**Background**
A fruit growers' cooperative cultivates under low branches in orchards and vineyards. Ordinary tractors are too tall for these rows. It needs a low tracked cultivator with a powered rotary tiller, steered by one person walking beside it. The cooperative runs the machines itself, repairs them in its own yards and pays for every repair. It will take 300 a year.

**Goals**
- Till 150 mm deep and at least 900 mm wide in one pass, and work over its own track marks.
- Creep at 0.6 km/h or slower for hard ground; travel at 4 km/h or faster.
- Carry the tiller at least 200 mm clear of the ground between rows.
- Let the operator disconnect the engine from within 500 mm of every control that steers the machine or engages its tracks or tiller.
- Stop everything with one button.
- Stay parked on a 15 degree slope with the engine disconnected.

**Constraints**
- While driving: no higher than 850 mm, no wider than 1,250 mm. Length at most 2,900 mm, for the trailers.
- Mass at most 900 kg. Mean ground pressure under the tracks at most 30 kPa.
- Engine: the cooperative's standard single-cylinder water-cooled diesel, 20.6 kW at 2,200 rpm, 89 N·m, 12 V. Its feet take M16 bolts at 240 x 270 mm. The crankshaft lies 180 mm above the feet, and the engine is 420 mm high.
- The tiller drive, apart from its wear parts, must last 1,500 hours at full power.
- Soil, stones, wet grass and twine are normal.
- Wear parts must be changed with hand tools and without draining oil.
- No moving drive part may be within reach of a hand at the controls.
- Purchase price aim: 9,000 dollars.

## Design

**Fitting under the branches**

The engine sets the height. It is 420 mm tall and the limit is 850, so it has to sit low. I put it amidships on two 8 mm S355 side plates, dipped where it stands, with its feet at 310 mm. Its top comes to about 730 and the bonnet to 750.

Ground pressure sizes the tracks. At the full 900 kg, 180 mm tracks bearing over 930 mm give 8,830 N / (2 x 0.18 x 0.93 m²) = 26 kPa. Each track runs on four road wheels, with a sprocket in front and a screw-tensioned idler behind.

For the tiller I first consider a rear linkage with a separate gearbox and a jointed shaft. About 350 mm of shaft on a 2,590 mm machine breaks the 2,900 limit. So the gearbox itself becomes the lift arm, 520 mm from pivot to rotor, and the drive enters on the pivot axis.

A side-driven rotor would leave no unworked strip, but it needs a long arm and a cross shaft outside the track. A central arm shares its load between both pivots, and once the hood is off, each rotor half comes off with one cross bolt. The price is a strip about 200 mm wide under the arm that no blade cuts.

**One crankshaft, two drives**

Hydrostatic track drive would give stepless speed. It also means two motors and their pumps, bought complete and hard to mend in a yard. The price aim decides against it. I use spur gears, with a two-speed range slider and a three-speed slider that also has reverse.

Two B-section belts take the engine down 1.5:1. Low first then gives 15.2 rpm at the sprocket. With eight links of 72 mm a turn, that is 0.52 km/h. High third gives 4.9 km/h.

The travel gears are sized by the tracks, not the engine. At 400 N·m a sprocket, the two tracks pull 2 x 400 / 0.0917 = 8.7 kN, about the weight of a 900 kg machine, so they spin first. Each final pinion then carries 400 x 17/58 = 117 N·m, or 4.6 kN at its teeth. Over a 24 mm face at module 3 that is about 213 MPa at the root, which suits case-hardened 16MnCr5.

The rotor can take the engine's whole torque. Belts at 2:1 and gears at 3.34:1 give 330 rpm and 594 N·m; I design for 600. The belts run at 17.3 m/s and pull 1,190 N. Four cogged narrow belts share that, and their rating must be confirmed with the supplier.

In the arm, the idler gear is pushed the same way by both its neighbours, 8.2 kN each. Its worse bearing carries 8.8 kN. A 6207 (25.5 kN rating) lasts (25.5/8.8)³ million turns, which at 203 rpm is about 2,000 hours. A 6205 would last about 330, so the arm gets 6207s and the rotor tapered rollers.

One cone clutch on the crankshaft drives the common pulley, so it stops tracks and rotor together. With an estimated 1,240 N from its spring and a friction of 0.25 it holds 111 N·m, against the engine's 89.

The gear levers are at the front and the tiller's lever is at the rear, too far apart for one clutch lever. I fit two, each with its own cable to the same arm. Slots at the cable pins leave the idle cable slack.

**Soil, stones and the lift**

The blade tips run at 212 mm radius. If one blade takes all 600 N·m, it sees 2.8 kN at the tip. Where it leaves its holder, the 25 x 8 mm shank is bent to about 450 MPa, so the blades are hardened 42CrMo4. Each hangs on one M10 bolt. A spun cup on each rotor tube reaches over the arm's boss and keeps twine off the seal.

A 50 mm cylinder at 14 MPa pushes 27.5 kN. At its worst lever of 148 mm that lifts with 4.1 kN·m. Even 200 kg hung at the rotor axis needs only 1.0. This force goes through the arm's ear, so the arm case is ductile iron; the travel case is grey iron.

**Turning and standing still**

Each steering lever slides a pinion out of its drive dogs, then presses its cone into a fixed cup. The machine pivots about the stopped track.

With the clutch out, nothing in the gears holds the machine, so parking must use these brakes. At 900 kg on 15 degrees each cone needs 31 N·m. With a friction of 0.1 in oil that takes 1.7 kN of thrust. With the return spring it is 45 N·m at the lever, or about 145 N at the grip before friction. Ratchet teeth on the lever feet and two pawls hold it there.

**Making three hundred**

At this number, sand casting suits the gear cases, wheels and pivot brackets; dies would not pay back. One axle tube serves both half axles and both arm trunnions, 1,200 a year. Two of the change gears each serve on two shafts. All gear shafts but the steering shaft are turned from hexagon bar and their gears broached to match, so they need no splines. Circlips hold the fixed gears on them.

Frame, lever feet and covers are mostly laser-cut, bent and welded, with 2 mm sheet for most covers and 10 mm plate for the feet. Engine, pump, valve, cylinder, tracks, belts, bearings and switches are bought.

**Putting together, taking apart**

The bearings inside the gear cases are pressed onto their shafts first. The case halves then slide over the outer rings in slightly free seats, so no pressing force goes through the balls. The travel gearbox drops between the side plates on eight bolts. Engine, arm, belts and rotor follow, then the welded bonnet cage.

The engine slides 30 mm forward to free the travel belts. The hoses pass under the belts, so belts come off without opening the oil circuit. The idlers run in 60 mm to release the tracks. The front clutch cable runs back between flywheel and track. Looms are tied to the bonnet frame.

**Check against the brief**

- Depth: met, 183 mm with the arm right down. The arm's end itself drags in the soil.
- Width: missed. The blades span 1,043 mm and cover the track marks, but the central strip and small gaps between the blades' paths leave about 770 mm really cut. A fixed share under the arm's end must break up that strip. It has to pass between the blades and stay inside their circle, so it can be about 160 mm wide: 770 + 160 = 930 mm, so close to the 900 that its working width must be tested, as must its drag on the tracks. Its shape and its fixing to the arm have to be worked out: if it catches on a stone, the tracks pull on it with up to 8.7 kN.
- Speeds: met, 0.52 and 4.9 km/h at 2,200 rpm.
- Tiller clearance when raised: met, 243 mm.
- Clutch reach: met. The farthest steering grip is about 425 mm from the front clutch lever, and the tiller's knob at most about 440 from the rear one, with the arm right down.
- Stop button: it cuts the fuel relay and so every drive; stopping time to be tested.
- Parking: enough on paper, to be tested. Little cone travel is left for wear, and a worn cone could let the machine roll away. The cones must give way to dry, adjustable brakes on the outer ends of the sprocket hubs, shielded from mud. Parked, each holds 31 x 58/17 = 106 N·m; in a turn about the stopped track it must take more, up to the 400 N·m at which a track slips. Their size, their linkage to the levers and their shields have to be worked out.
- Height: met while driving, 770 mm at the lift grip and the lid's guard, and 831 if the hood's flap is set upright. With the clutch out, the rear clutch lever stands up to about 965.
- Overall width and length: met, 1,110 and about 2,590 mm.
- Mass: met. The design figure is 680 kg; my sum of the pieces is nearer 770. Weigh the first machine.
- Ground pressure: met, 20 to 23 kPa at those masses.
- Engine and 12 V supply: met; slotted bearers take the M16 feet.
- Tiller drive life: met by calculation for the bearings, about 2,000 hours at full power; the gear teeth are to be tested.
- Soil and twine: seals to be tested in the field.
- Stones: not shown. One that stops a blade loads the rotor until the clutch slips, 111 x 6.68 = 741 N·m. That bends the shank to about 560 MPa, and the bent tip twists it as well. Blade, bolt and holder have to be worked out for this.
- Wear parts: met for blades, belts, tracks and wheels, which come off without draining oil; missed for the steering brakes, which lie inside the travel gearbox. Brakes on the hubs cure this too.
- Guarding: missed. The lift lever's slot is only as long as its swing needs, as a longer one would lie open over the tool belts, 33 mm below. Still, these run about 60 mm from it, and the travel belts run as near to the steering levers' slots and the gear levers' window. All need a closer cover, whose shape has to be worked out: it must let through the range rail and the gear levers' bracket, which cross above the travel pulley, and must come off for a change of belts.
- Price: not costed, so the 9,000 dollars is still open; castings, bought units and labour must be priced before release. Gears instead of hydrostatics, shared parts, sand castings and bent sheet serve it.

Other weak spots stay open. The final drive's flange clears the ground by only 73 mm, so the grey iron case needs a skid plate against stones. The side drain plugs leave some old oil behind and must sit lower. The lid over the silencer may pass 100 °C, close to its paint's limit, and must be measured; if it does, it needs a heat shield underneath. It could burn a hand, so a slotted sheet guard is riveted over it. The guard's top stands 20 mm above the lid, and its 6 mm slots let air through but no finger down to the lid. How warm the guard itself gets must be measured too.

The model below still lacks the share, the hub brakes, the closer belt cover, the skid plate and the lower drain plugs, and its blades, their bolts and holders are not yet worked out for stones. I hold back its release for all of these: the brakes and the belt cover keep people from harm, the share brings the width, and the rest spares the machine damage.

design.py (build123d, millimetres) builds the pieces and their assembly, and ends with product, the parts list, where each made piece names the folder of its shop programs. Its other words: bodies: what moves as one, the first standing still; joins: how the copies of a body hold; joints: a tree, each at 0 in the pose drawn; holds_by: the pair that keeps a setting, or hand, or load; stops: copies that meet at the end of a range; loops: pins that close a linkage; couples: gears, screws, belts and cables; followers: pushed along until they touch; rolls: how it runs on the floor; springs: their two ends; cables: drawn only; order: each copy with the way it comes from, and how far; show: about six seconds of the product at work; along: threaded on before the wire is fixed; digs: goes into the ground; in_place: wound, tied or threaded where it sits; yearly: how many are made in a year; spec: the ratings, loads, sizes and flows of such a product; drives: what moves each axis; tools: tool points with their payload; tolerances: datums, sizes and fits that matter, by piece. Part 1 of 5:

FILE: design.py
"""Low tracked orchard cultivator with a centre-drive rotary tiller. x: to its right, y: forward, z: up; y = 0 is the bonnet's rear face."""
import math

from build123d import *


SIDES = (-1, 1)
X, Y, Z = Vector(1, 0, 0), Vector(0, 1, 0), Vector(0, 0, 1)
CUT = Mode.SUBTRACT


def polar(radius, angle, centre=(0, 0)):
    return centre[0] + radius * math.cos(math.radians(angle)), centre[1] + radius * math.sin(math.radians(angle))


def bearing_to(a, b):
    return math.degrees(math.atan2(b[1] - a[1], b[0] - a[0]))


def less(point, origin):
    return point[0] - origin[0], point[1] - origin[1]


def meshed(driver, teeth, phase, driven, driven_teeth):
    """The angle of a tooth of the driven gear, when one of the driver's stands at phase."""
    line = bearing_to(driver, driven)
    return (line + 180 + 180 / driven_teeth - (phase - line) * teeth / driven_teeth) % (360 / driven_teeth)


# Undercarriage. Places are (y, z).
TRACK_X, TRACK_WIDTH, TRACK_PITCH, TRACK_LINKS = 420, 180, 72, 39
CARCASS, TREAD, GUIDE_LUG = 20, 18, 19
SPROCKET, SPROCKET_TEETH, SPROCKET_WIDTH = (1055, 200), 8, 20
SPROCKET_R = SPROCKET_TEETH * TRACK_PITCH / 2 / math.pi - CARCASS / 2
IDLER, IDLER_R, IDLER_TRAVEL = (-37, 198), 76, 60  # forward, to take the track off; the screw has 10 mm in hand to take up stretch
WHEEL_R, WHEEL_WIDTH, ROLLER_WIDTH, RIM_WIDTH, COLLAR = 55, 120, 60, 24, 5
WHEELS = [(y, TREAD + CARCASS + WHEEL_R) for y in (30, 330, 660, 960)]
ROLLER_R = 52
ROLLER = (495, 225.7)
BEAM_TOP, BEAM_BOTTOM, BEAM_WALL, BEAM_WEB = 168, 62, 4, (115, 945)
AXLE_THREAD = 25
BEAM_HALF, FORK_HALF = WHEEL_WIDTH / 2 + COLLAR, ROLLER_WIDTH / 2 + COLLAR
GUARD_Y, GUARD_BOLTS, GUARD_Z, GUARD_THICK = (180, 810), 90, 85, 8
TENSIONER, SLIDE_END, TENSIONER_END = (145, 295), 225, 20
FORK_BAR, FORK_BEND, FORK_NOSE, FORK_BACK = (45, 8), 16, 20, 72

# Frame
PLATE_X, PLATE = 158, 8
MEMBER, MEMBER_Y = (80, 60), (220, 820)
DECK_Z, BED_Z, BAR = 332, 300, 10
BEARER_Y, ENGINE_BOLT_X, ENGINE_SLIDE = (540, 810), 120, (-12, 30)  # back, to tension the travel belts; forward, to lay them on
CROSSBAR_Y, OUTRIGGER_Y = (30, 1550), (440, 1478)

# Engine, clutch and belts
CRANK, ENGINE_RPM, ENGINE_TORQUE = (780, 490), 2200, 89
FLYWHEEL_X, FLYWHEEL_R, STUB_X = (-255, -180), 205, (-495, -262)
RIM_OVER, GROOVE_DEPTH, GROOVE_ANGLE = 4, 15, 38  # a pulley's rim stands RIM_OVER outside its pitch line
TRAVEL_SECTION, TRAVEL_BELTS = (17, 11, 4), (-272, -291)  # ISO 4183, section B; a section is width, depth, and height over the pitch line
TOOL_SECTION, TOOL_BELTS = (12.7, 10, 2.5), (-310, -325, -340, -355)  # ISO 4183, section SPA
CLUTCH_PD, TRAVEL_PD, TOOL_PD = 150, 225, 300
JOCKEY, JOCKEY_R, JOCKEY_SLOT, JOCKEY_PLATE = (-45, 409), 54, (385, 455), 8  # it lifts the slack run of the tool belts
JOCKEY_X, JOCKEY_WIDTH = sum(TOOL_BELTS) / len(TOOL_BELTS), 64
CONE_X, CONE_D, LINING, CLUTCH_LIFT = (-369, -397), (133, 144), 4, 3
RELEASE_X, CONE_END = -424, -445
CRANKCASE_HALF, CLUTCH_BOLTS = 150, [(y, z) for y in (500, 554) for z in (497, 553)]
CLUTCH_LUG_X, CLUTCH_PIVOT, CLUTCH_CABLE, CLUTCH_SWITCH_Y, YOKE_BACK = -365, (-394, 530), (-420, 320), 360, 80  # places are (x, y)
FRONT_CABLE_Y, CABLE_SLOT = 295, 5  # where the front lever's cable pulls the arm; each clevis pin stands still in its slot while the other pulls

# Travel gearbox: module 3 gears, 14 wide, on 27 mm hexagon shafts
MODULE, FACE, HOB_GAP, SHIFT, BACKLASH, HEX, HEX_PLAY = 3, 14, 22, 30, 0.2, 27, 0.2
PINION, LOW_GEAR, BULL_GEAR = 17, 49, 58
HIGH_PAIR, SECOND_PAIR, THIRD_PAIR = (39, 27), (24, 42), (29, 37)
CENTRES, FINAL_CENTRES = MODULE * (PINION + LOW_GEAR) / 2, MODULE * (PINION + BULL_GEAR) / 2
STEER_SHAFT = polar(FINAL_CENTRES, 30, SPROCKET)
COUNTER_SHAFT = polar(FINAL_CENTRES, 10, STEER_SHAFT)
MAIN_SHAFT = polar(CENTRES, 40, COUNTER_SHAFT)
INPUT_SHAFT = polar(CENTRES, 100, MAIN_SHAFT)
REVERSE_SHAFT = polar(CENTRES, -20, COUNTER_SHAFT)
CASE_HALF, CASE_WALL, CASE_BOSS, CASE_FLANGE, CASE_DRAFT = 134, 6, 24, (18, 11), 1.5
STEP = FACE + HOB_GAP
LOW_X, FIRST_X, GEAR_SET = -64, -46, 2 * SHIFT  # the speed slider stands in third gear
HIGH_X, REVERSE_X, THIRD_X, SECOND_X = LOW_X - STEP - SHIFT, FIRST_X + STEP + SHIFT, FIRST_X + STEP + 2 * SHIFT, FIRST_X + 2 * STEP + 3 * SHIFT
BULL_X, BULL_FACE = 36, 24
DOG, DOG_X, STEER_FACE, BRAKE_CONE, STEER_TRAVEL = (16, 8), 13.5, 42, (68, 60, 22), 11
DOG_TURN = 30  # the dogs turn freely in their slots by this angle, and so drop right in on the move
STEER_GROOVE = DOG[1] + STEER_FACE + 8
STEER_LENGTH = DOG[1] + STEER_FACE + HOB_GAP + BRAKE_CONE[2]
CUP_X = (97, 150)
RAIL_D, STEER_RAIL_D, RAIL_PLAY, FORK, FORK_PLAY, FORK_RIB = 16, 25, 0.08, 10, 0.4, (80, 40)
RAIL_PIN, RAIL_PIN_HOLE = 8.01, 7.97  # an m6 dowel, pressed into a hole reamed under size
STEER_RAILS, SPEED_RAIL, RANGE_RAIL = ((1178, 413), (1212, 365)), (1438, 375), (1404, 545)
CASE_MOUNTS, CASE_PLUGS = ((965, 200), (1225, 195), (1390, 295), (1168, 310)), ((1255, 425), (1150, 160))  # the fourth mount takes the thrust of the steering bracket
TRAVEL_HULL = [(*less(p, SPROCKET), r) for p, r in ((SPROCKET, 103), (REVERSE_SHAFT, 67), (SPEED_RAIL, 24), (RANGE_RAIL, 24), (STEER_RAILS[0], 29))]
TUBE_D, TUBE_LENGTH, TUBE_FLANGE, TUBE_PCD, TUBE_COLLAR, AXLE_BOSS = 88, 222, (126, 12), 106, (88, 98.5), 96
TUBE_BOLTS = [polar(TUBE_PCD / 2, 75 + 90 * k) for k in range(4)]
HUB_X = CASE_HALF + CASE_BOSS + TUBE_LENGTH - 9
HUB_LENGTH, INPUT_HUB_X = 60, (-303, -255)
TURN_STEER = meshed(COUNTER_SHAFT, PINION, 0, STEER_SHAFT, BULL_GEAR)
TURN_AXLE = meshed(STEER_SHAFT, PINION, TURN_STEER, SPROCKET, BULL_GEAR)
PHASE_THIRD = meshed(COUNTER_SHAFT, THIRD_PAIR[1], 0, MAIN_SHAFT, THIRD_PAIR[0])
TURN_REVERSE = meshed(MAIN_SHAFT, THIRD_PAIR[0], PHASE_THIRD, REVERSE_SHAFT, THIRD_PAIR[1])

# Tool gearbox, which is also the lift arm; its places count from the pivot. Module 5 gears
PIVOT, LIFT = (-275, 455), 55
TOOL_MODULE, TOOL_HEX, ROTOR_HEX = 5, 36, 41
TOOL_PINION, TOOL_WHEEL, STEP_PINION, IDLE_GEAR, ROTOR_GEAR = 17, 45, 23, 47, 29
STEP_AT = (-TOOL_MODULE * (TOOL_PINION + TOOL_WHEEL) / 2, 0)
IDLE_AT = (STEP_AT[0] - TOOL_MODULE * (STEP_PINION + IDLE_GEAR) / 2, 0)
ROTOR_AT = (IDLE_AT[0] - TOOL_MODULE * (IDLE_GEAR + ROTOR_GEAR) / 2, 0)
TOOL_WHEEL_X, STEP_PINION_X, IDLE_GEAR_X, ROTOR_GEAR_X = (14, 40), (-20, 14), (-18, 10), (-20, 12)
ARM_HALF, ROTOR_BOSS, ROTOR_SEAT = 45, 82, 21
ARM_FACE = ARM_HALF + CASE_BOSS
TOOL_RAIL, TOOL_BRACKET_BOLTS = (60, 62), ((100, 18), (100, -8))
HOOD_BOLTS, ARM_PLUGS = ((-235, 70), (-235, -70), (-385, 65)), ((-95, 70), (-430, -70))
ARM_HULL = [(100, 5, 30), (*TOOL_RAIL, 24), (*STEP_AT, 123), (*IDLE_AT, 128), (*ROTOR_AT, 83), (*IDLE_AT, 128), (*STEP_AT, 123)]
LUG_R, LUG_ANGLE, CYLINDER_FOOT, PIN_D = 185, -115, (150, 255), 25
LUG_AT = polar(LUG_R, LUG_ANGLE)
BRACKET_ANGLE, BRACKET_REACH, BRACKET_X, BRACKET_FOOT, FOOT_STOCK, PAD = -35, 140, 208, (170, 88, 20), 4, 15
BRACKET_BOLTS, BRACKET_R = [(u, w) for u in (-68, 68) for w in (-20, 28)], 58
ROTOR, STEP_SHAFT, IDLE_SHAFT, LUG, TOOL_RAIL_AT = ((PIVOT[0] + y, PIVOT[1] + z) for y, z in (ROTOR_AT, STEP_AT, IDLE_AT, LUG_AT, TOOL_RAIL))
TURN_ROTOR = 100
TURN_IDLE = meshed(ROTOR, ROTOR_GEAR, TURN_ROTOR, IDLE_SHAFT, IDLE_GEAR)
TURN_STEP = meshed(IDLE_SHAFT, IDLE_GEAR, TURN_IDLE, STEP_SHAFT, STEP_PINION)
TURN_TOOL = meshed(STEP_SHAFT, TOOL_WHEEL, TURN_STEP, PIVOT, TOOL_PINION)

# Rotor and hood
ROTOR_TUBE, ROTOR_X, CROSS_BOLT_X = (51, 40), (86, 494), 190
SEAL_CUP, SEAL_CUP_WALL = (104, 14, 4), 2  # bore, height and inside radius
HOLDER, HOLDER_END, BLADE_BOLT_R = (35, 17, 4), 88, 62
STATIONS, BLADE_PITCH = (460, 310, 140), 20  # three blades at each, a third of a turn apart
STATION_ANGLES = {-1: (310, 105, 190), 1: (190, 105, 55)}
STATION_BENDS = ((-1, 1, -1), (1, -1, -1), (-1, 1, 1))  # 1: the tip bends outward
BLADE_THICK, BLADE_SHANK, BLADE_WIDTH, BLADE_BEND, BLADE_TIP = 8, 25, 48, (55, 24), 58
BLADE_NECK, BLADE_SWEEP, BLADE_BEVEL, BLADE_LAND, BLADE_TAPER = (30, 110), 80, 30, 1.5, (2, 26)
HOOD_AT, HOOD_R, HOOD_HALF, HOOD_WALL, HOOD_ARC, HOOD_NOTCH = (ROTOR[0], ROTOR[1] - 13), 236, 555, 3, (-27, 97), 47
HOOD_LIP, FLAP_SEAT = 25, 20
STIFFENER, STIFFENER_HALF, STIFFENER_ANGLE, HOOD_BRACKET = 40, 335, 55, 6
KNUCKLE, FLAP_HINGE_X, FLAP_WIDTH, FLAP_ANGLE = (20, 36), 315, 135, 150
FLAP_PIVOT = polar(HOOD_LIP - FLAP_SEAT, HOOD_ARC[1] + 90, polar(HOOD_R + KNUCKLE[0] / 2, HOOD_ARC[1], HOOD_AT))
FLAP_DROP = HOOD_ARC[1] + 90 - FLAP_ANGLE + math.degrees(math.atan2(KNUCKLE[0] / 2, FLAP_SEAT) - math.asin(HOOD_WALL / 2 / math.hypot(KNUCKLE[0] / 2, FLAP_SEAT)))

# Bonnet, shelf and guards
SHEET, BOW = 2, 8
BONNET_HALF, BONNET_LENGTH, BONNET_TOP, BONNET_R, SHELF_Z = 275, 1580, 750, 50, 612
LID_HALF, LID_SEAM, LID_GAP, LID_OPEN, LID_VENT = 203, 940, 2, 110, (8, 205)
LID_GUARD, GUARD_RIVETS = ((-70, 170), (40, 460), 20, 6), [(x, y) for y in (27, 473) for x in (-30, 130)]  # over the silencer: x, y, height, and width of its slots
HINGE_Y, LATCH_Y, LATCH_X = ((125, 455, 785), (1020, 1460)), ((240, 760), (1085, 1460)), -160
LATCH_RIVETS, KEEPER_X, KEEPER_RIVETS = (-31, 31), -215, (-17, 17)
POST, POST_X, POST_Z, MID_POST_Y, TOP_RAIL_Z = 40, (-213, 253), (350, 690), 910, 670
SILL_Z, FOOT_BOLT = POST_Z[0] + POST / 2, 40
PANEL_SCREWS = [(-210, 734), (0, 734), (210, 734), (-258, 630), (-55, 630), (100, 630), (258, 630)]
EXHAUST, EXHAUST_D = (55, 688), 42
SHELF_X, SHELF_Y, SHELF_R, SKIRT_Z, SKIRT_END = -530, (-12, 1490), 100, 345, -372
LEDGE_SCREWS = [(-297, y) for y in (100, 283, 600, 660, 1115, 1300)]
ANGLE_SCREWS = [(-512, y) for y in (110, 290, 600, 665, 890, 1110, 1275, 1430)]
SKIRT_SCREWS = [(y, 585) for y in (190, 440, 690, 940, 1190, 1440)]
STRIP, STRIP_Z = 6, (348, 376)
STRIP_SCREWS = [(y, 362) for y in (690, 920, 1150, 1380)]
VALVE_SCREWS = [(y, z) for y in (455, 640) for z in (396, 500)]
RIB_Y = (720, 1050, 1330)
GUARD_X, GUARD_R = (-385, -170), 165
GUARD_SCREWS = [(-399, z) for z in (372, 480, 588)]
GUARD_LUG, GUARD_LUG_X, GUARD_LUG_Y, TONGUE_Y = 6, (-250, -176), -242, -216  # the cream guard's lower end is screwed to the frame
TONGUE_SCREWS = [(x, -228) for x in (-238, -188)]

# Levers; pivots are (x, z)
STEER_PIVOT, STEER_LEVER_Y, LEVER_TOP = (-335, 389), (1164, 1226), 745
GEAR_PIVOT, GEAR_LEVER_Y = (-385, 485), (1390, 1452)
FOOT, LEVER_D, KNOB_LEVER_D, STEER_BRACKET, LEVER_PIN, LEVER_PLATE = 10, 12, 16, 15, 18, 8
SPEED_ARM, RANGE_ARM, STEER_ARM, TOOL_ARM = GEAR_PIVOT[1] - SPEED_RAIL[1], RANGE_RAIL[1] - GEAR_PIVOT[1], STEER_RAILS[0][1] - STEER_PIVOT[1], 62
SPEED_PIN_X, RANGE_PIN_X = GEAR_PIVOT[0] + GEAR_SET - 1.5 * SHIFT, GEAR_PIVOT[0] + SHIFT / 2
TOOL_PIVOT = (105, TOOL_RAIL_AT[0] + TOOL_ARM)  # (x, y)
TOOL_PIN_X, TOOL_FOOT_Z, TOOL_ROD = TOOL_PIVOT[0] + SHIFT / 2, TOOL_RAIL_AT[1] + 14, (302, 23)
LIFT_PIVOT, LIFT_LEVER_Y = (-435, 545), 520
HAND_PIVOT, HAND_Y, HAND_ARM, HAND_SWING, HAND_OVER, STUD = (-114, 640), -35, 25, 70, 10, 25  # the cable's pin ends HAND_OVER past dead centre
HAND_JOURNAL, HAND_EDGE, HAND_STOP, HAND_D, HAND_ROD = 25, 20, 20, 18, (-55, -340)
HAND_SCREWS = [(-152, 622), (-80, 622)]
FRONT_HAND_PIVOT, FRONT_HAND_END = (-290, 560), -225  # a second clutch lever lies across the shelf's front end, by the gear and steering levers
FRONT_HAND = Vector(FRONT_HAND_PIVOT[0] - HAND_PIVOT[0], BONNET_LENGTH - SHEET - BOW, FRONT_HAND_PIVOT[1] - HAND_PIVOT[1])  # from the rear lever's bracket to the front one's
FRONT_HAND_SCREWS = [(x + FRONT_HAND.X, z + FRONT_HAND.Z) for x, z in HAND_SCREWS]
THROTTLE, GROMMET, SWITCHES = (600, 715), (730, 640), ((1000, 668), (1075, 668))
THROTTLE_SCREWS = [(THROTTLE[0] + way * 22, 660) for way in SIDES]

# Parking latch under the shelf: a ratchet on each steering foot, and two pawls on one rod. Angles are about the steering pivot
RATCHET_R, RATCHET_DEPTH, RATCHET_PITCH, RATCHET_TEETH, RATCHET_LEAD = 160, 2, 1, 10, 3  # RATCHET_LEAD teeth pass before a new cone touches
PAWL_HUB, PAWL_SEAT, PAWL_HEEL, PAWL_BORE, PAWL_FREE = 13, 188, 12, 12.6, 10  # each pawl turns freely on the rod by PAWL_FREE, and so finds its own tooth
PARK_PIVOT = (SHELF_X + SHEET + STRIP + PAWL_HUB, 413)
PARK_FLAT, PARK_PLAY, PARK_SWAY, PARK_END = 3, 0.3, 4, SHELF_Y[1] + 16  # the rod's front end sways outward as the brakes load the bracket
PARK_HANDLE = (110, 24, -30)  # length, width and slope

# Tanks, battery and electrics
TANK_Y, TANK_Z, TANK_END = (130, 260), (350, 550), 4
TANK_SCREWS = [(y, 312) for y in (150, 240)]
FILLER, SUCTION, RETURN = (-90, 205), (125, 378), (128, 520)
BATTERY, BATTERY_AT = (175, 315, 190), (281, 498, 372)
TRAY, TRAY_SCREWS, LID_SCREWS, BATTERY_LID = 3, [(360, 680), (636, 680)], [(390, 664), (606, 664)], (470, (315, 750), 642)
HOLD_DOWN_Z, STRAP_Z, CLEANER_SCREWS, CAP_SCREW = (580, 388), (674, 366), [(143, SILL_Z), (317, SILL_Z)], (838, TOP_RAIL_Z)
HOSE_D, HOSE_RUN, STRAP_SEAT = 54, (318, 680), 3
CLEANER, FUEL_TANK, FUEL_AT, STRAP_Y = (358, 230), (150, 495, 262), (BONNET_HALF, 1152, 388), (1040, 1265)
PUMP, SILENCER, HEAD_TOP = (680, 440), (70, 385), 590
RELAY_AT, RELAY_BOARD, BOARD_HOLES = (780, 630), (110, 70), [(x, y) for x in (-50, 50) for y in (-30, 30)]
COVER_POSTS, RELAY_SCREWS, GLANDS = [(-68, 20), (68, 20)], [(-92, 40), (92, 40)], [(-25, -52), (25, -52)]

# Standard parts: pitch, across flats, head height, nut height
THREADS = {4: (0.7, 7, 2.8, 3.2), 6: (1, 10, 4, 5.2), 8: (1.25, 13, 5.3, 6.8), 10: (1.5, 16, 6.4, 8.4), 12: (1.75, 18, 7.5, 10.8), 16: (2, 24, 10, 14.8), 20: (2.5, 30, 12.5, 18)}
BEARINGS = {6204: (20, 47, 14), 6205: (25, 52, 15), 6207: (35, 72, 17), 6011: (55, 90, 18), 30208: (40, 80, 19.75)}
RACE_ANGLE = 14  # of the 30208's cup, ISO 355
CIRCLIPS = {25: (23.9, 1.2, 1.5), 31: (29.3, 1.5, 1.6), 35: (33, 1.5, 1.6), 42: (39.5, 1.75, 1.85), 48: (45.5, 1.75, 1.85), 55: (52, 2, 2.15)}  # DIN 471: groove, thickness, groove width
HEX_CLIP = {HEX: 31, TOOL_HEX: 42, ROTOR_HEX: 48}  # a hexagon's circlip passes over its corners, and sits in a groove through them
KEYS = {22: (6, 6, 3.5, 2.8), 30: (8, 7, 4, 3.3), 35: (10, 8, 5, 3.3)}  # DIN 6885: width, height, depth in shaft, depth in hub
KEY_LENGTH = {22: 40, 30: 50, 35: 40}
SEAT_TIGHT, SHAFT_TIGHT, END_PLAY = 0.02, 0.01, 0.15  # an N7 seat where the outer ring turns, a k5 seat where the inner does, and room behind each outer ring
SEAT_FREE = 0.01  # a G7 seat, which slides over the outer ring of a bearing that is already on its shaft
SLIP_SEAT = {name: BEARINGS[name][1] + SEAT_FREE for name in BEARINGS}
JOURNAL = {name: BEARINGS[name][0] + SHAFT_TIGHT for name in BEARINGS}
CLINCH_HOLE, RIVET_NUT_HOLE = 8.7, 9  # for M6 nuts


# ---------------------------------------------------------------- features


def raised(axis, start, end, draw, mode=Mode.ADD, taper=0):
    """Extrudes the sketch draw from start to end along an axis. Sketches are (y, z) for x, (x, z) for y and (x, y) for z."""
    plane = {"x": Plane.YZ.offset(start), "y": Plane.XZ.offset(-start), "z": Plane.XY.offset(start)}[axis]
    with BuildSketch(plane) as sketch:
        add(draw)
    extrude(sketch.sketch, (start - end) if axis == "y" else (end - start), mode=mode, taper=taper)


def outline(*corners):
    """A polygon; a corner's third number is its radius."""
    with BuildSketch(mode=Mode.PRIVATE) as sketch:
        points = [corner[:2] for corner in corners]
        clockwise = sum(a[0] * b[1] - a[1] * b[0] for a, b in zip(points, points[1:] + points[:1])) < 0
        Polygon(*points[::-1 if clockwise else 1], align=None)
        for u, v, *radius in corners:
            if radius and radius[0]:
                fillet(sketch.vertices().sort_by_distance((u, v, 0))[0], radius[0])
    return sketch.sketch


def oblong(us, vs, radius=0):
    return outline(*((u, v, radius) for u, v in ((us[0], vs[0]), (us[1], vs[0]), (us[1], vs[1]), (us[0], vs[1]))))


def discs(d, *centres):
    with BuildSketch(mode=Mode.PRIVATE) as sketch:
        with Locations(*(centres or [(0, 0)])):
            Circle(d / 2)
    return sketch.sketch


def hexagon(across_flats):
    with BuildSketch(mode=Mode.PRIVATE) as sketch:
        RegularPolygon(across_flats / 2, 6, major_radius=False)
    return sketch.sketch


def wrap(circles):
    """The arcs (centre, radius, from, to) of a band drawn counter-clockwise round circles (u, v, radius); a circle outside the band has a negative radius."""
    normals = [bearing_to(a, b) - math.degrees(math.acos((a[2] - b[2]) / math.dist(a[:2], b[:2]))) for a, b in zip(circles, circles[1:] + circles[:1])]
    return [(c[:2], c[2], before, before + (after - before) % 360 - 360 * (c[2] < 0)) for c, before, after in zip(circles, normals[-1:] + normals, normals)]


def wrap_length(circles):
    arcs = wrap(circles)
    return sum(r * math.radians(b - a) + math.dist(polar(r, b, c), polar(n[1], n[2], n[0])) for (c, r, a, b), n in zip(arcs, arcs[1:] + arcs[:1]))


def on_wrap(circles, s):
    """The point at a length s along the band, and the angle of its outward normal."""
    arcs, s = wrap(circles), s % wrap_length(circles)
    for (c, r, a, b), n in zip(arcs, arcs[1:] + arcs[:1]):
        if s <= r * math.radians(b - a):
            return polar(r, a + math.degrees(s / r), c), a + math.degrees(s / r)
        s -= r * math.radians(b - a)
        run = math.dist(polar(r, b, c), polar(n[1], n[2], n[0]))
        if s <= run + 1e-6:
            return polar(s, b + 90, polar(r, b, c)), b
        s -= run


def grown(circles, by):
    return [(u, v, r + by) for u, v, r in circles]


def hull(*circles):
    with BuildSketch(mode=Mode.PRIVATE) as sketch:
        with BuildLine():
            arcs = wrap(list(circles))
            for (c, r, a, b), n in zip(arcs, arcs[1:] + arcs[:1]):
                ThreePointArc(polar(r, a, c), polar(r, (a + b) / 2, c), polar(r, b, c))
                Line(polar(r, b, c), polar(n[1], n[2], n[0]))
        make_face()
    return sketch.sketch


def slot(width, a, b):
    return hull((*a, width / 2), (*b, width / 2))


def folded(thickness, radius, *path):
    """The section of a bent sheet: path is one face, the metal lies to its left. A corner's third number is its own inside radius."""
    ways = [bearing_to(a, b) for a, b in zip(path, path[1:])]
    face, back = [], []
    for corner, before, after in zip(path, ways[:1] + ways, ways + ways[-1:]):
        turn, inside = (after - before + 180) % 360 - 180, (*corner[2:], radius)[0]
        near, far = (0, 0) if not turn else (inside + thickness, inside) if turn > 0 else (inside, inside + thickness)
        face.append((*corner[:2], near))
        back.append((*polar(thickness / math.cos(math.radians(turn / 2)), before + turn / 2 + 90, corner), far))
    return outline(*face, *back[::-1])


def block(xs, ys, zs, radius=0, mode=Mode.ADD):
    raised("z", *zs, oblong(xs, ys, radius), mode)


def holes(axis, start, end, d, *centres):
    raised(axis, start, end, discs(d, *centres), CUT)


def turned(*profile, mode=Mode.ADD):
    """Revolves a profile of (diameter, z) or (diameter, z, radius) about Z."""
    with BuildSketch(Plane.XZ) as sketch:
        add(outline(*((d / 2, *rest) for d, *rest in profile)))
    revolve(sketch.sketch, Axis.Z, mode=mode)


def ring(bore, d, start, end, mode=Mode.ADD):
    turned((bore, start), (d, start), (d, end), (bore, end), mode=mode)


def tapped_end(size, z, way, depth=22):
    """A blind thread in a shaft's end, with its core hole four pitches deeper."""
    pitch = THREADS[size][0]
    holes("z", z, z - way * depth, size)
    holes("z", z, z - way * (depth + 4 * pitch), math.ceil((size - pitch) * 10) / 10)


def teeth(module, count, start, end, phase=0):
    """A spur gear with 20 degree involute flanks, and the root fillets that a hob's corners leave."""
    pitch, tip, root, pressure = module * count / 2, module * (count + 2) / 2, module * (count - 2.5) / 2, math.radians(20)
    base, nose = pitch * math.cos(pressure), 0.25 * module
    depth = pitch - root - nose
    corner, run_out = math.pi * module / 4 - BACKLASH / 2 + depth * math.tan(pressure) + nose / math.cos(pressure), depth / math.tan(pressure)
    involute = lambda r: math.degrees(math.tan(math.acos(base / r)) - math.acos(base / r))
    flank = lambda r: (r, math.degrees((math.pi * module / 2 - BACKLASH) / (2 * pitch)) + involute(pitch) - involute(r))

    def trochoid(roll):
        reach = 1 + nose / math.hypot(roll, depth)
        return math.hypot(pitch - depth * reach, roll * reach), math.degrees((corner + roll) / pitch - math.atan2(roll * reach, pitch - depth * reach))

    low = flank(trochoid(run_out)[0])
    with BuildSketch(Plane.XY.offset(start)) as sketch:
        with BuildLine():
            for a in (phase + 360 * k / count for k in range(count)):
                for way in SIDES:
                    for arc in ((trochoid(0), trochoid(0.4 * run_out), low), (low, flank(0.6 * low[0] + 0.4 * tip), flank(tip))):
                        ThreePointArc(*(polar(r, a + way * angle) for r, angle in arc))
                ThreePointArc(polar(tip, a - flank(tip)[1]), polar(tip, a), polar(tip, a + flank(tip)[1]))
                ThreePointArc(polar(root, a + trochoid(0)[1]), polar(root, a + 180 / count), polar(root, a + 360 / count - trochoid(0)[1]))
        make_face()
    extrude(sketch.sketch, end - start)


def keyseat(d, z):
    width, _, depth, _ = KEYS[d]
    raised("x", d / 2 - depth, d / 2, slot(width, (0, z - (KEY_LENGTH[d] - width) / 2), (0, z + (KEY_LENGTH[d] - width) / 2)), CUT)


def keyway(d, start, end):
    width, _, _, depth = KEYS[d]
    block((0, d / 2 + depth), (-width / 2, width / 2), (start, end), mode=CUT)


def clip_groove(size, z, way):
    """A circlip's groove beside the face at z, on the side that way names."""
    groove, _, width = CIRCLIPS[size]
    ring(groove, size + 12, z, z + way * width, CUT)


def belt_grooves(pitch_d, section, places):
    (width, _, over), lean = section, math.tan(math.radians(GROOVE_ANGLE / 2))
    top, outer = width / 2 + 0.05 + (RIM_OVER - over) * lean, pitch_d + 2 * RIM_OVER
    floor = top - GROOVE_DEPTH * lean
    for z in places:
        turned((outer, z - top), (outer + 2, z), (outer, z + top), (outer - 2 * GROOVE_DEPTH, z + floor), (outer - 2 * GROOVE_DEPTH, z - floor), mode=CUT)


def wheel_bore(width):
    """Two 6204 seats with lead-ins, and the shoulders between them."""
    _, d, seat = BEARINGS[6204]
    half = [(d + 1, width / 2), (d - SEAT_TIGHT, width / 2 - 0.5), (d - SEAT_TIGHT, width / 2 - seat - END_PLAY), (d - 9, width / 2 - seat - END_PLAY)]
    turned((0, width / 2), *half, *((d, -z) for d, z in half[::-1]), (0, -width / 2), mode=CUT)


def box_tube(width, height, wall, start, end):
    raised("z", start, end, oblong((-width / 2, width / 2), (-height / 2, height / 2), 1.5 * wall))
    raised("z", start, end, oblong((wall - width / 2, width / 2 - wall), (wall - height / 2, height / 2 - wall), 0.5 * wall), CUT)


def at(point, way=Z, along=None):
    """A place with its Z along way, and its X along along."""
    return Plane(point, z_dir=way, x_dir=along or (Y if abs(Vector(way).X) > 0.9 else X)).location


def on_shaft(x, centre, turn=0, way=1):
    """A place on a cross shaft at (y, z), turned about it."""
    return at((x, *centre), X * way, Vector(0, *polar(1, turn)))


# ---------------------------------------------------------------- frame

PAD_EDGE = [polar(way * BRACKET_FOOT[0] / 2, BRACKET_ANGLE + 90, polar(BRACKET_REACH + PAD, BRACKET_ANGLE, PIVOT)) for way in SIDES]


def make_frame_plate():
    with BuildPart() as part:
        raised("x", 0, PLATE, outline(PAD_EDGE[0], (-60, BEAM_TOP + 4, 60), (925, BEAM_TOP + 4, 30), (985, 100, 50), (1125, 100, 80), (1440, 275, 80), (1580, 295), (1580, DECK_Z),
                                      (890, DECK_Z), (865, BED_Z, 8), (480, BED_Z, 8), (455, DECK_Z), (-10, DECK_Z, 8), PAD_EDGE[1]))
        raised("x", 0, PLATE, slot(TUBE_FLANGE[0] + 4, SPROCKET, (SPROCKET[0], DECK_Z + 50)), CUT)
        for y in MEMBER_Y:
            raised("x", 0, PLATE, oblong((y - MEMBER[0] / 2 - 0.3, y + MEMBER[0] / 2 + 0.3), (BEAM_TOP - 10, BEAM_TOP + MEMBER[1]), 5), CUT)
        for ends in (((345, 240), (480, 240)), ((590, 240), (700, 240)), ((-20, 255), (90, 255))):
            raised("x", 0, PLATE, slot(60, *ends), CUT)
        holes("x", 0, PLATE, 13.5, *CASE_MOUNTS)
        holes("x", 0, PLATE, 9, *TANK_SCREWS)
        holes("x", 0, PLATE, 24, CASE_PLUGS[1])
    return part.part


def make_front_crossmember():
    with BuildPart() as part:
        box_tube(*MEMBER, 3, -TRACK_X - 60, TRACK_X + 60)
    return part.part


def make_rear_crossmember():
    with BuildPart() as part:
        box_tube(*MEMBER, 3, 30 - TRACK_X, TRACK_X - 30)
    return part.part


def make_engine_bearer():
    with BuildPart() as part:
        block((-PLATE_X - 4, PLATE_X + 4), (-40, ENGINE_SLIDE[1] + 20), (0, BAR), 5)
        for side in SIDES:  # slots, to tension the travel belts
            raised("z", 0, BAR, slot(17.5, *((side * ENGINE_BOLT_X, y) for y in ENGINE_SLIDE)), CUT)
    return part.part


def make_crossbar():
    with BuildPart() as part:
        block((POST_X[0] - 27, POST_X[1] + 25), (-28, 28), (0, BAR), 5)
        holes("z", 0, BAR, 10, (POST_X[0] + FOOT_BOLT - 2, 0), (POST_X[1] - FOOT_BOLT + 2, 0))
    return part.part


def make_pivot_pad():
    with BuildPart() as part:
        block((-BRACKET_FOOT[0] / 2, BRACKET_FOOT[0] / 2), (PLATE_X - 8 - BRACKET_X, 48), (0, PAD), 5)
        holes("z", 0, PAD, 13.5, *BRACKET_BOLTS)
    return part.part


def make_guard_lug():
    """Welded along the left pivot pad's lower edge."""
    low, (corner_y, corner_z) = PIVOT[1] - GUARD_R + SHEET, PAD_EDGE[0]
    front = corner_y + (low + GUARD_LUG - corner_z) / math.tan(math.radians(BRACKET_ANGLE))
    with BuildPart() as part:
        block(GUARD_LUG_X, (GUARD_LUG_Y, front), (low, low + GUARD_LUG), 2)
        holes("z", low, low + GUARD_LUG, 6, *TONGUE_SCREWS)
    return part.part


def make_cylinder_lug():
    rear, top = MEMBER_Y[0] - MEMBER[0] / 2, BEAM_TOP + MEMBER[1]
    with BuildPart() as part:
        raised("x", 0, 12, outline((rear, top - 50), (rear, top, 3), (rear + 70, top), (rear + 70, top + 15), (CYLINDER_FOOT[0] + 10, CYLINDER_FOOT[1] + 27, 20),
                                   (CYLINDER_FOOT[0] - 27, CYLINDER_FOOT[1] + 27, 26), (CYLINDER_FOOT[0] - 27, top, 20), (rear - 15, top - 50)))
        holes("x", 0, 12, PIN_D, CYLINDER_FOOT)
    return part.part


def make_steering_bracket():
    """Carries the steering levers' pin, and at its end the parking rod."""
    (x, z), frame, end, level = STEER_PIVOT, -PLATE_X - PLATE, PARK_PIVOT[0] - 16, PARK_PIVOT[1]
    with BuildPart() as part:
        raised("y", -STEER_BRACKET / 2, STEER_BRACKET / 2, outline((frame, 255), (frame, DECK_Z), (-188, DECK_Z + 6, 10), (-222, z + 20, 20), (x - 30, z + 20, 50), (end, level + 20, 15),
                                                                   (end, level - 16, 15), (x - 30, z - 20, 50), (-258, z - 20, 15), (-198, 255)))
        holes("y", -STEER_BRACKET, STEER_BRACKET, LEVER_PIN, STEER_PIVOT, PARK_PIVOT)
    return part.part


def make_gear_lever_bracket():
    x, z = GEAR_PIVOT
    with BuildPart() as part:
        raised("y", -FOOT / 2, FOOT / 2, outline((-PLATE_X - PLATE, 275), (-PLATE_X - PLATE, DECK_Z), (-190, 565, 30), (x - 20, 565, 25), (x - 20, z - 20, 19), (x + 20, z - 20, 19), (x + 20, 525, 15), (-240, 525, 15), (-215, 275)))
        holes("y", -FOOT, FOOT, LEVER_PIN, GEAR_PIVOT)
    return part.part


def journal(z):
    """A lever's 12 mm journal from z on, with the groove of a DIN 6799 clip."""
    return [(11.9, z), (11.9, z + FOOT + 0.3), (9, z + FOOT + 0.3), (9, z + FOOT + 1.45), (11.9, z + FOOT + 1.45), (11.9, z + FOOT + 3.5), (10.9, z + FOOT + 4), (0, z + FOOT + 4)]


def make_lever_pin():
    half = (STEER_LEVER_Y[1] - STEER_LEVER_Y[0] - FOOT) / 2 - 0.1
    end = [(LEVER_PIN + 0.05, STEER_BRACKET / 2), (LEVER_PIN - 0.5, STEER_BRACKET / 2 + 1), (LEVER_PIN - 0.5, half), *journal(half)]
    with BuildPart() as part:
        turned(*((d, -z) for d, z in end[::-1]), *end)
    return part.part


JOCKEY_FACE = JOCKEY_X + ROLLER_WIDTH / 2 + COLLAR


def make_jockey_bracket():
    frame, leg, (low, high) = -PLATE_X - PLATE, 78, JOCKEY_SLOT
    with BuildPart() as part:
        raised("z", 262, high + 25, folded(JOCKEY_PLATE, 2 * JOCKEY_PLATE, (frame, leg), (JOCKEY_FACE, leg), (JOCKEY_FACE, JOCKEY[0] - 24)))
        raised("y", JOCKEY[0] - 30, leg, outline((-190, 262), (-270, low - 25), (JOCKEY_FACE, low - 25), (JOCKEY_FACE, 262)), CUT)
        raised("y", 0, leg, outline((frame, DECK_Z), (-270, high + 25), (frame, high + 25)), CUT)
        raised("x", JOCKEY_FACE, JOCKEY_FACE + JOCKEY_PLATE, slot(13, (JOCKEY[0], low), (JOCKEY[0], high)), CUT)
    return part.part


def make_outrigger():
    """Reaches over the track, under the belts, to the strip that carries the side guard and the shelf."""
    frame, end, (low, high) = -PLATE_X - PLATE, SHELF_X + SHEET + STRIP, STRIP_Z
    with BuildPart() as part:
        raised("y", -3, 3, outline((frame, 284), (frame, DECK_Z), (-260, high, 40), (end, high), (end, low), (-315, 338, 30), (-190, 284)))
    return part.part


# ---------------------------------------------------------------- undercarriage


def make_track_beam():
    outer, (rear, front), knee = BEAM_HALF + BEAM_WALL, BEAM_WEB, BEAM_TOP - 14
    with BuildPart() as part:
        raised("y", 0, 1000, folded(BEAM_WALL, BEAM_WALL, (outer, BEAM_BOTTOM), (outer, BEAM_TOP), (-outer, BEAM_TOP), (-outer, BEAM_BOTTOM)))
        raised("x", -outer, outer, outline((rear, BEAM_TOP), (rear, knee, 3), (55, knee, 10), (3, 108, 15), (3, 75, 15), (60, BEAM_BOTTOM), (930, BEAM_BOTTOM), (990, 75, 15), (990, 115, 15), (front, knee), (front, BEAM_TOP)), Mode.INTERSECT)
        holes("x", -outer, outer, 13, *WHEELS)
        holes("x", -outer, outer, 9, *((y + way * GUARD_BOLTS / 2, GUARD_Z) for y in GUARD_Y for way in SIDES))
    return part.part


def make_track_guard():
    with BuildPart() as part:
        raised("x", -GUARD_THICK / 2, GUARD_THICK / 2, outline((-80, 20, 5), (-80, -15, 5), (-55, -37, 10), (55, -37, 10), (80, -15, 5), (80, 20, 5)))
        holes("x", -GUARD_THICK, GUARD_THICK, 8, *((way * GUARD_BOLTS / 2, 0) for way in SIDES))
    return part.part


def make_roller_cheek():
    with BuildPart() as part:
        raised("x", -3, 3, outline((-32, BEAM_TOP - ROLLER[1]), (32, BEAM_TOP - ROLLER[1]), (20, 20, 17), (-20, 20, 17)))
        holes("x", -3, 3, 13)
    return part.part


def make_tensioner_tube():
    with BuildPart() as part:
        box_tube(60, 60, 4, *TENSIONER)
    return part.part


def make_tensioner_end():
    with BuildPart() as part:
        block((-28, 28), (-28, 28), (0, TENSIONER_END), 5)
        holes("z", 0, TENSIONER_END, 20)
    return part.part


def make_idler_fork():
    (width, thick), back = FORK_BAR, FORK_BACK - IDLER[0]
    outer = FORK_HALF + thick
    with BuildPart() as part:
        raised("z", -width / 2, width / 2, folded(thick, FORK_BEND, (outer, -FORK_NOSE), (outer, back), (-outer, back), (-outer, -FORK_NOSE)))
        holes("x", -outer, outer, 13)
    return part.part


def make_idler_slide():
    with BuildPart() as part:
        box_tube(51, 51, 4, FORK_BACK, SLIDE_END - 8)
    return part.part


def make_slide_cap():
    with BuildPart() as part:
        block((-23, 23), (-23, 23), (0, 8), 5)
    return part.part


WAIST = [(2 * WHEEL_R, WHEEL_WIDTH / 2 - RIM_WIDTH), (64, WHEEL_WIDTH / 2 - RIM_WIDTH - 4, 4), (52, 10, 6)]


def make_road_wheel():
    half = [(2 * WHEEL_R - 4, WHEEL_WIDTH / 2), (2 * WHEEL_R, WHEEL_WIDTH / 2 - 2), *WAIST]
    with BuildPart() as part:
        turned((0, WHEEL_WIDTH / 2), *half, *((d, -z, *r) for d, z, *r in half[::-1]), (0, -WHEEL_WIDTH / 2))
        wheel_bore(WHEEL_WIDTH)
    return part.part


def narrow_wheel(radius):
    half = [(60, ROLLER_WIDTH / 2), (62, RIM_WIDTH / 2, 4), (2 * radius - 4, RIM_WIDTH / 2), (2 * radius, RIM_WIDTH / 2 - 2)]
    with BuildPart() as part:
        turned((0, ROLLER_WIDTH / 2), *half, *((d, -z, *r) for d, z, *r in half[::-1]), (0, -ROLLER_WIDTH / 2))
        wheel_bore(ROLLER_WIDTH)
    return part.part


def make_idler():
    return narrow_wheel(IDLER_R)


def make_carrier_roller():
    return narrow_wheel(ROLLER_R)


def wheel_axle(width):
    d, _, seat = BEARINGS[6204]
    end = width / 2 + COLLAR
    half = [(d - 1, end), (d, end - 0.5), (d, width / 2 - seat), (25, width / 2 - seat)]
    with BuildPart() as part:
        turned((0, end), *half, *((d, -z) for d, z in half[::-1]), (0, -end))
        for way in SIDES:
            tapped_end(12, way * end, way, AXLE_THREAD)
    return part.part


def make_wheel_axle():
    return wheel_axle(WHEEL_WIDTH)


def make_roller_axle():
    return wheel_axle(ROLLER_WIDTH)


def make_axle_collar():
    with BuildPart() as part:
        ring(20.25, 28, 0, COLLAR)
    return part.part


def make_sprocket():
    with BuildPart() as part:
        with BuildSketch() as wheel:
            Circle(SPROCKET_R)
            with PolarLocations(0, SPROCKET_TEETH):
                add(outline((SPROCKET_R - 10, -17), (SPROCKET_R + 17, -6, 4), (SPROCKET_R + 17, 6, 4), (SPROCKET_R - 10, 17)))
            Circle(22.7, mode=CUT)
            with PolarLocations(54, 4, 22.5):
                Circle(11, mode=CUT)
        extrude(amount=SPROCKET_WIDTH / 2, both=True)
    return part.part


def make_sprocket_hub():
    with BuildPart() as part:
        turned((31, 0), (43, 0), (45, 1), (45, HUB_LENGTH), (30, HUB_LENGTH), (30, 0.5))
        keyway(30, 0, HUB_LENGTH)
    return part.part


def make_end_washer():
    with BuildPart() as part:
        ring(11, 54, 0, 6)
    return part.part

TRACK_LINE = grown([(*SPROCKET, SPROCKET_R), (*IDLER, IDLER_R), (*WHEELS[0], WHEEL_R), (*WHEELS[-1], WHEEL_R)], CARCASS / 2)


def make_track():
    """Rubber on steel cords: two rows of tread blocks outside, two rows of guide lugs inside, and a hole for a sprocket tooth at each link."""
    pitch, (_, radius, start, _) = wrap_length(TRACK_LINE) / TRACK_LINKS, wrap(TRACK_LINE)[0]
    first = radius * math.radians(TURN_AXLE - start)
    links = lambda shift: [at((0, *point), Vector(0, *polar(1, normal)), X) for point, normal in (on_wrap(TRACK_LINE, first + (k + shift) * pitch) for k in range(TRACK_LINKS))]
    edge, skin = TRACK_WIDTH / 2, CARCASS / 2
    with BuildPart() as treads:
        for side in SIDES:
            loft([Plane.XY.offset(skin - 6) * outline((side * 10, -24), (side * (edge - 1), -22), (side * (edge - 1), 16), (side * 10, 24)),
                  Plane.XY.offset(skin + TREAD) * outline((side * 19, -15), (side * (edge - 16), -13), (side * (edge - 16), 7), (side * 19, 15))], ruled=True)
    with BuildPart() as guides:
        for side in SIDES:
            raised("x", side * 15, side * 30, outline((-14, 2 - skin), (14, 2 - skin), (7, -skin - GUIDE_LUG), (-7, -skin - GUIDE_LUG)))
    with BuildPart() as part:
        raised("x", -edge, edge, hull(*grown(TRACK_LINE, skin)))
        raised("x", -edge, edge, hull(*grown(TRACK_LINE, -skin)), CUT)
        with Locations(*links(0.5)):
            add(treads.part)
            add(guides.part)
        with Locations(*links(0)):
            Box(SPROCKET_WIDTH + 4, 34, CARCASS + 10, mode=CUT)
        split(bisect_by=Plane.XY, keep=Keep.TOP)
    return part.part


# ---------------------------------------------------------------- gear cases


def flange_points(circles, count, shift=0):
    line = grown(circles, CASE_WALL + CASE_FLANGE[0] / 2)
    return [on_wrap(line, wrap_length(line) * (k + shift) / count)[0] for k in range(count)]


def case_room(circles, half, stock):
    with BuildPart(mode=Mode.PRIVATE) as room:
        raised("z", -stock, half, hull(*grown(circles, stock * math.tan(math.radians(CASE_DRAFT)))), taper=CASE_DRAFT)
        fillet(room.edges().group_by(Axis.Z)[-1], 3)
    return room.part


def case_casting(circles, half, pads, bosses, ears=(), stock=0):
    """One half of a gear case as cast, open at z = 0. pads (centre, radius) are faced; bosses (centre, radius, height) stay as cast."""
    lean = math.tan(math.radians(CASE_DRAFT))
    with BuildPart() as part:
        raised("z", -stock, half + CASE_WALL, hull(*grown(circles, CASE_WALL + stock * lean)), taper=CASE_DRAFT)
        fillet(part.edges().group_by(Axis.Z)[-1], CASE_WALL + 3)
        raised("z", -stock, CASE_FLANGE[1], hull(*grown(circles, CASE_WALL + CASE_FLANGE[0] + stock * lean)), taper=CASE_DRAFT)
        for ear in ears:
            raised("z", -stock, CASE_FLANGE[1], hull(*grown(ear, stock * lean)), taper=CASE_DRAFT)
        for centre, radius, top in [*((c, r, half + CASE_BOSS + stock) for c, r in pads), *bosses]:
            with Locations((*centre, half - 4)):
                Cone(radius, radius - 2 * lean * (top - half + 4), top - half + 4, align=(Align.CENTER, Align.CENTER, Align.MIN))
        add(case_room(circles, half, stock), mode=CUT)
    return part.part


def in_case(*points):
    return [less(point, SPROCKET) for point in points]


TRAVEL_SHAFTS = (INPUT_SHAFT, MAIN_SHAFT, COUNTER_SHAFT, REVERSE_SHAFT)
TRAVEL_BOLTS, TRAVEL_DOWELS = flange_points(TRAVEL_HULL, 12), flange_points(TRAVEL_HULL, 2, 0.25)
ARM_BOLTS, ARM_DOWELS = flange_points(ARM_HULL, 12), flange_points(ARM_HULL, 2, 0.25)
DETENT_R, DETENT_X = 23, CASE_WALL + 8
DETENTS = ((SPEED_RAIL, -10), (RANGE_RAIL, 60))


def travel_casting(stock=0):
    pads = [((0, 0), TUBE_FLANGE[0] / 2 + 2), *((p, 16) for p in in_case(*CASE_MOUNTS))]
    sizes = [(SPROCKET, AXLE_BOSS), (STEER_SHAFT, 48), *((p, 34) for p in TRAVEL_SHAFTS), *((p, DETENT_R) for p in (SPEED_RAIL, RANGE_RAIL, *STEER_RAILS)), *((p, 17) for p in CASE_PLUGS)]
    return case_casting(TRAVEL_HULL, CASE_HALF, pads, [(less(p, SPROCKET), r, CASE_HALF + CASE_BOSS - 1) for p, r in sizes], stock=stock)


def arm_casting(stock=0):
    pads = [((0, 0), TUBE_FLANGE[0] / 2 + 2), *((p, 16) for p in HOOD_BOLTS), *((p, 14.5) for p in TOOL_BRACKET_BOLTS)]
    sizes = [(STEP_AT, 44), (IDLE_AT, 44), (TOOL_RAIL, DETENT_R), (polar(66, bearing_to((0, 0), TOOL_RAIL)), 16), *((p, 17) for p in ARM_PLUGS)]
    ear = [(*LUG_AT, 30), (LUG_AT[0] - 10, LUG_AT[1] + 70, 60)]
    return case_casting(ARM_HULL, ARM_HALF, pads, [*((p, r, ARM_FACE - 1) for p, r in sizes), (ROTOR_AT, 51, ROTOR_BOSS)], [ear], stock)


def blind_seat(d, ring_d, start, end, *centres):
    """A seat for a bearing, or for the cup round one, relieved under the inner ring."""
    holes("z", start - 4, end + END_PLAY, d, *centres)
    holes("z", start - 4, end + END_PLAY + 1.5, ring_d - 10, *centres)


def case_joint(side, half, bolts, dowels):
    """The flange's screws and dowels, and the seat of the axle tube."""
    holes("z", 0, CASE_FLANGE[1], 8 if side > 0 else 9, *bolts)
    holes("z", 0, CASE_FLANGE[1], 8, *dowels)
    holes("z", half - 4, half + CASE_BOSS, TUBE_D)
    holes("z", half - 4, half + CASE_BOSS, 10, *TUBE_BOLTS)


def detent_hole(centre, angle, z):
    with Locations(at((*centre, z), Vector(*polar(1, angle), 0), Z)):
        Cylinder(5, DETENT_R + 1, align=(Align.CENTER, Align.CENTER, Align.MIN), mode=CUT)


def travel_case(side):
    """The oil stands below the rails' bores, through which the case breathes."""
    top = CASE_HALF + CASE_BOSS
    with BuildPart() as part:
        add(travel_casting())
        case_joint(side, CASE_HALF, TRAVEL_BOLTS, TRAVEL_DOWELS)
        blind_seat(SLIP_SEAT[6205], BEARINGS[6205][1], CASE_HALF, CASE_HALF + BEARINGS[6205][2], *in_case(*TRAVEL_SHAFTS))
        blind_seat(80, BEARINGS[6205][1], CASE_HALF, CUP_X[1], *in_case(STEER_SHAFT))
        holes("z", CASE_HALF - 4, top, RAIL_D, *in_case(SPEED_RAIL, RANGE_RAIL))
        holes("z", CASE_HALF - 4, top, STEER_RAIL_D, *in_case(*STEER_RAILS))
        holes("z", CASE_HALF - 4, top, 12, *in_case(*CASE_MOUNTS))
        if side > 0:
            holes("z", CASE_HALF - 4, top, 16, *in_case(*CASE_PLUGS))
        else:
            holes("z", CASE_HALF, top, 42, *in_case(INPUT_SHAFT))
            for rail, angle in DETENTS:
                detent_hole(less(rail, SPROCKET), angle, CASE_HALF + DETENT_X)
            mirror(about=Plane.XY, mode=Mode.REPLACE)
    return part.part


def make_travel_case_left():
    return travel_case(-1)


def make_travel_case_right():
    return travel_case(1)


def arm_case(side):
    with BuildPart() as part:
        add(arm_casting())
        case_joint(side, ARM_HALF, ARM_BOLTS, ARM_DOWELS)
        blind_seat(SLIP_SEAT[6207], BEARINGS[6207][1], ARM_HALF, ARM_HALF + BEARINGS[6207][2], STEP_AT, IDLE_AT)
        holes("z", ARM_HALF - 4, ARM_HALF + ROTOR_SEAT, SLIP_SEAT[30208], ROTOR_AT)
        holes("z", ARM_HALF, ROTOR_BOSS, 68, ROTOR_AT)
        holes("z", ARM_HALF - 4, ARM_FACE, RAIL_D, TOOL_RAIL)
        holes("z", ARM_HALF - 4, ARM_FACE, 12, *HOOD_BOLTS)
        holes("z", 0, CASE_FLANGE[1], PIN_D, LUG_AT)
        if side > 0:
            holes("z", ARM_HALF - 4, ARM_FACE, 16, *ARM_PLUGS)
            holes("z", ARM_HALF - 4, ARM_FACE, 8, *TOOL_BRACKET_BOLTS)
            detent_hole(TOOL_RAIL, 65, ARM_HALF + DETENT_X)
        else:
            mirror(about=Plane.XY, mode=Mode.REPLACE)
    return part.part


def make_arm_case_left():
    return arm_case(-1)


def make_arm_case_right():
    return arm_case(1)


TUBE_BEARING = TUBE_LENGTH - 9 - BEARINGS[6207][2]
TUBE_SEATS = (BEARINGS[6207][2] - CASE_BOSS + END_PLAY, TUBE_BEARING - END_PLAY)


def make_axle_tube():
    """Carries a half axle on the travel gearbox, and is a trunnion of the arm."""
    d, flange, seat = TUBE_D - 0.1, TUBE_FLANGE, BEARINGS[6207][1]
    with BuildPart() as part:
        turned((seat + 1, -CASE_BOSS), (TUBE_D - 2, -CASE_BOSS), (TUBE_D - 0.04, 1 - CASE_BOSS), (TUBE_D - 0.04, 0), (flange[0], 0), flange, (82, flange[1]), (82, flange[1] + 3.5), (76, flange[1] + 7), (76, TUBE_COLLAR[0] - 2, 3),
               (98, TUBE_COLLAR[0]), (98, TUBE_COLLAR[1]), (d, TUBE_COLLAR[1]), (d, TUBE_LENGTH - 1), (d - 2, TUBE_LENGTH), (seat + 1, TUBE_LENGTH), (seat, TUBE_LENGTH - 0.5),
               (seat, TUBE_SEATS[1]), (64, TUBE_SEATS[1]), (64, TUBE_SEATS[0]), (SLIP_SEAT[6207], TUBE_SEATS[0]), (SLIP_SEAT[6207], 0.5 - CASE_BOSS))
        holes("z", 0, flange[1], 11, *(polar(TUBE_PCD / 2, 90 * k) for k in range(4)))
    return part.part


def pivot_bracket_casting(stock=0):
    """A boss on a web with three ribs, and the foot, which looks along +X. It is drawn from the parting at z = 0 both ways."""
    length, width, foot = BRACKET_FOOT
    with BuildPart() as part:
        turned((0, 0), (2 * BRACKET_R, 0), (2 * BRACKET_R - 3, 40 + stock), (0, 40 + stock))
        raised("z", 0, 6, outline(polar(50, 100), polar(50, -100), (BRACKET_REACH - 10, 3 - length / 2), (BRACKET_REACH - 10, length / 2 - 3)), taper=2)
        raised("z", 0, width / 2, oblong((BRACKET_REACH - foot, BRACKET_REACH + FOOT_STOCK), (-length / 2, length / 2), 4), taper=1.5)
        for v in (-40, 0, 40):
            raised("z", 0, 32, oblong((25, BRACKET_REACH - 10), (v - 5, v + 5)), taper=2)
        raised("z", 0, 30, oblong((82, 92), (-40, 40)), taper=2)
        holes("z", 0, 50, TUBE_D) if not stock else turned((0, 0), (TUBE_D - 2 * stock - 3, 0), (TUBE_D - 2 * stock, 40 + stock), (0, 40 + stock), mode=CUT)
        mirror(about=Plane.XY)
    return part.part


def make_pivot_bracket():
    with BuildPart() as part:
        add(pivot_bracket_casting())
        block((BRACKET_REACH, BRACKET_REACH + 10), (-100, 100), (-50, 50), mode=CUT)
        holes("x", BRACKET_REACH - BRACKET_FOOT[2] - 1, BRACKET_REACH, 12, *BRACKET_BOLTS)
        holes("x", -BRACKET_R, 0, 8, (0, 0))  # for the grease nipple
    return part.part


# ---------------------------------------------------------------- gears and shafts


def spur_gear(count, width, module=MODULE, bore=HEX, phase=0, lightened=None):
    with BuildPart() as part:
        teeth(module, count, 0, width, phase)
        raised("z", 0, width, hexagon(bore + HEX_PLAY), CUT)
        if lightened:
            holes("z", 0, width, lightened[1], *(polar(lightened[0], 30 + 60 * k) for k in range(6)))
    return part.part


def make_low_gear():
    return spur_gear(LOW_GEAR, FACE, lightened=(44, 25))


def make_high_gear():
    return spur_gear(HIGH_PAIR[1], FACE)


def make_second_gear():
    return spur_gear(SECOND_PAIR[1], FACE)


def make_third_gear():
    return spur_gear(THIRD_PAIR[1], FACE)


def make_counter_pinion():
    return spur_gear(PINION, 2 * FACE)


def make_reverse_pinion():
    return spur_gear(PINION, FACE, phase=meshed(COUNTER_SHAFT, LOW_GEAR, 0, REVERSE_SHAFT, PINION) - TURN_REVERSE)


def make_bull_gear():
    return spur_gear(BULL_GEAR, BULL_FACE, bore=TOOL_HEX, lightened=(52, 36))


def make_tool_wheel():
    return spur_gear(TOOL_WHEEL, TOOL_WHEEL_X[1] - TOOL_WHEEL_X[0], TOOL_MODULE, TOOL_HEX, lightened=(64, 50))


def make_step_pinion():
    return spur_gear(STEP_PINION, STEP_PINION_X[1] - STEP_PINION_X[0], TOOL_MODULE, TOOL_HEX)


def make_idle_gear():
    return spur_gear(IDLE_GEAR, IDLE_GEAR_X[1] - IDLE_GEAR_X[0], TOOL_MODULE, TOOL_HEX, lightened=(66, 50))


def make_rotor_gear():
    return spur_gear(ROTOR_GEAR, ROTOR_GEAR_X[1] - ROTOR_GEAR_X[0], TOOL_MODULE, ROTOR_HEX)


SLIDER_HUB, FORK_SEAT, TOOL_HUB, TOOL_FORK_SEAT = 43, 36, 70, 58
GROOVE_Z = FACE + (HOB_GAP - FORK - FORK_PLAY) / 2
TOOL_GROOVE_Z = -18


def slider(*gears):
    """A cluster of gears (teeth, phase), with the fork's groove behind the first."""
    length = len(gears) * STEP - HOB_GAP
    with BuildPart() as part:
        ring(0, SLIDER_HUB, 0, length)
        for k, (count, phase) in enumerate(gears):
            teeth(MODULE, count, k * STEP, k * STEP + FACE, phase)
        ring(FORK_SEAT, SLIDER_HUB + 1, GROOVE_Z, GROOVE_Z + FORK + FORK_PLAY, CUT)
        raised("z", 0, length, hexagon(HEX + HEX_PLAY), CUT)
    return part.part


def make_range_slider():
    return slider((HIGH_PAIR[0], meshed(MAIN_SHAFT, HIGH_PAIR[1], 0, INPUT_SHAFT, HIGH_PAIR[0])), (PINION, meshed(MAIN_SHAFT, LOW_GEAR, 0, INPUT_SHAFT, PINION)))


def make_speed_slider():
    return slider((PINION, meshed(COUNTER_SHAFT, LOW_GEAR, 0, MAIN_SHAFT, PINION)), (THIRD_PAIR[0], PHASE_THIRD),
                  (SECOND_PAIR[0], meshed(COUNTER_SHAFT, SECOND_PAIR[1], 0, MAIN_SHAFT, SECOND_PAIR[0])))


def make_tool_slider():
    width = TOOL_WHEEL_X[1] - TOOL_WHEEL_X[0]
    with BuildPart() as part:
        ring(0, TOOL_HUB, -24, 0)
        teeth(TOOL_MODULE, TOOL_PINION, 0, width)
        ring(TOOL_FORK_SEAT, TOOL_HUB + 1, TOOL_GROOVE_Z, TOOL_GROOVE_Z + FORK + FORK_PLAY, CUT)
        raised("z", -24, width, hexagon(TOOL_HEX + HEX_PLAY), CUT)
    return part.part


CENTRE_HUB = DOG_X + DOG[1] - 0.5
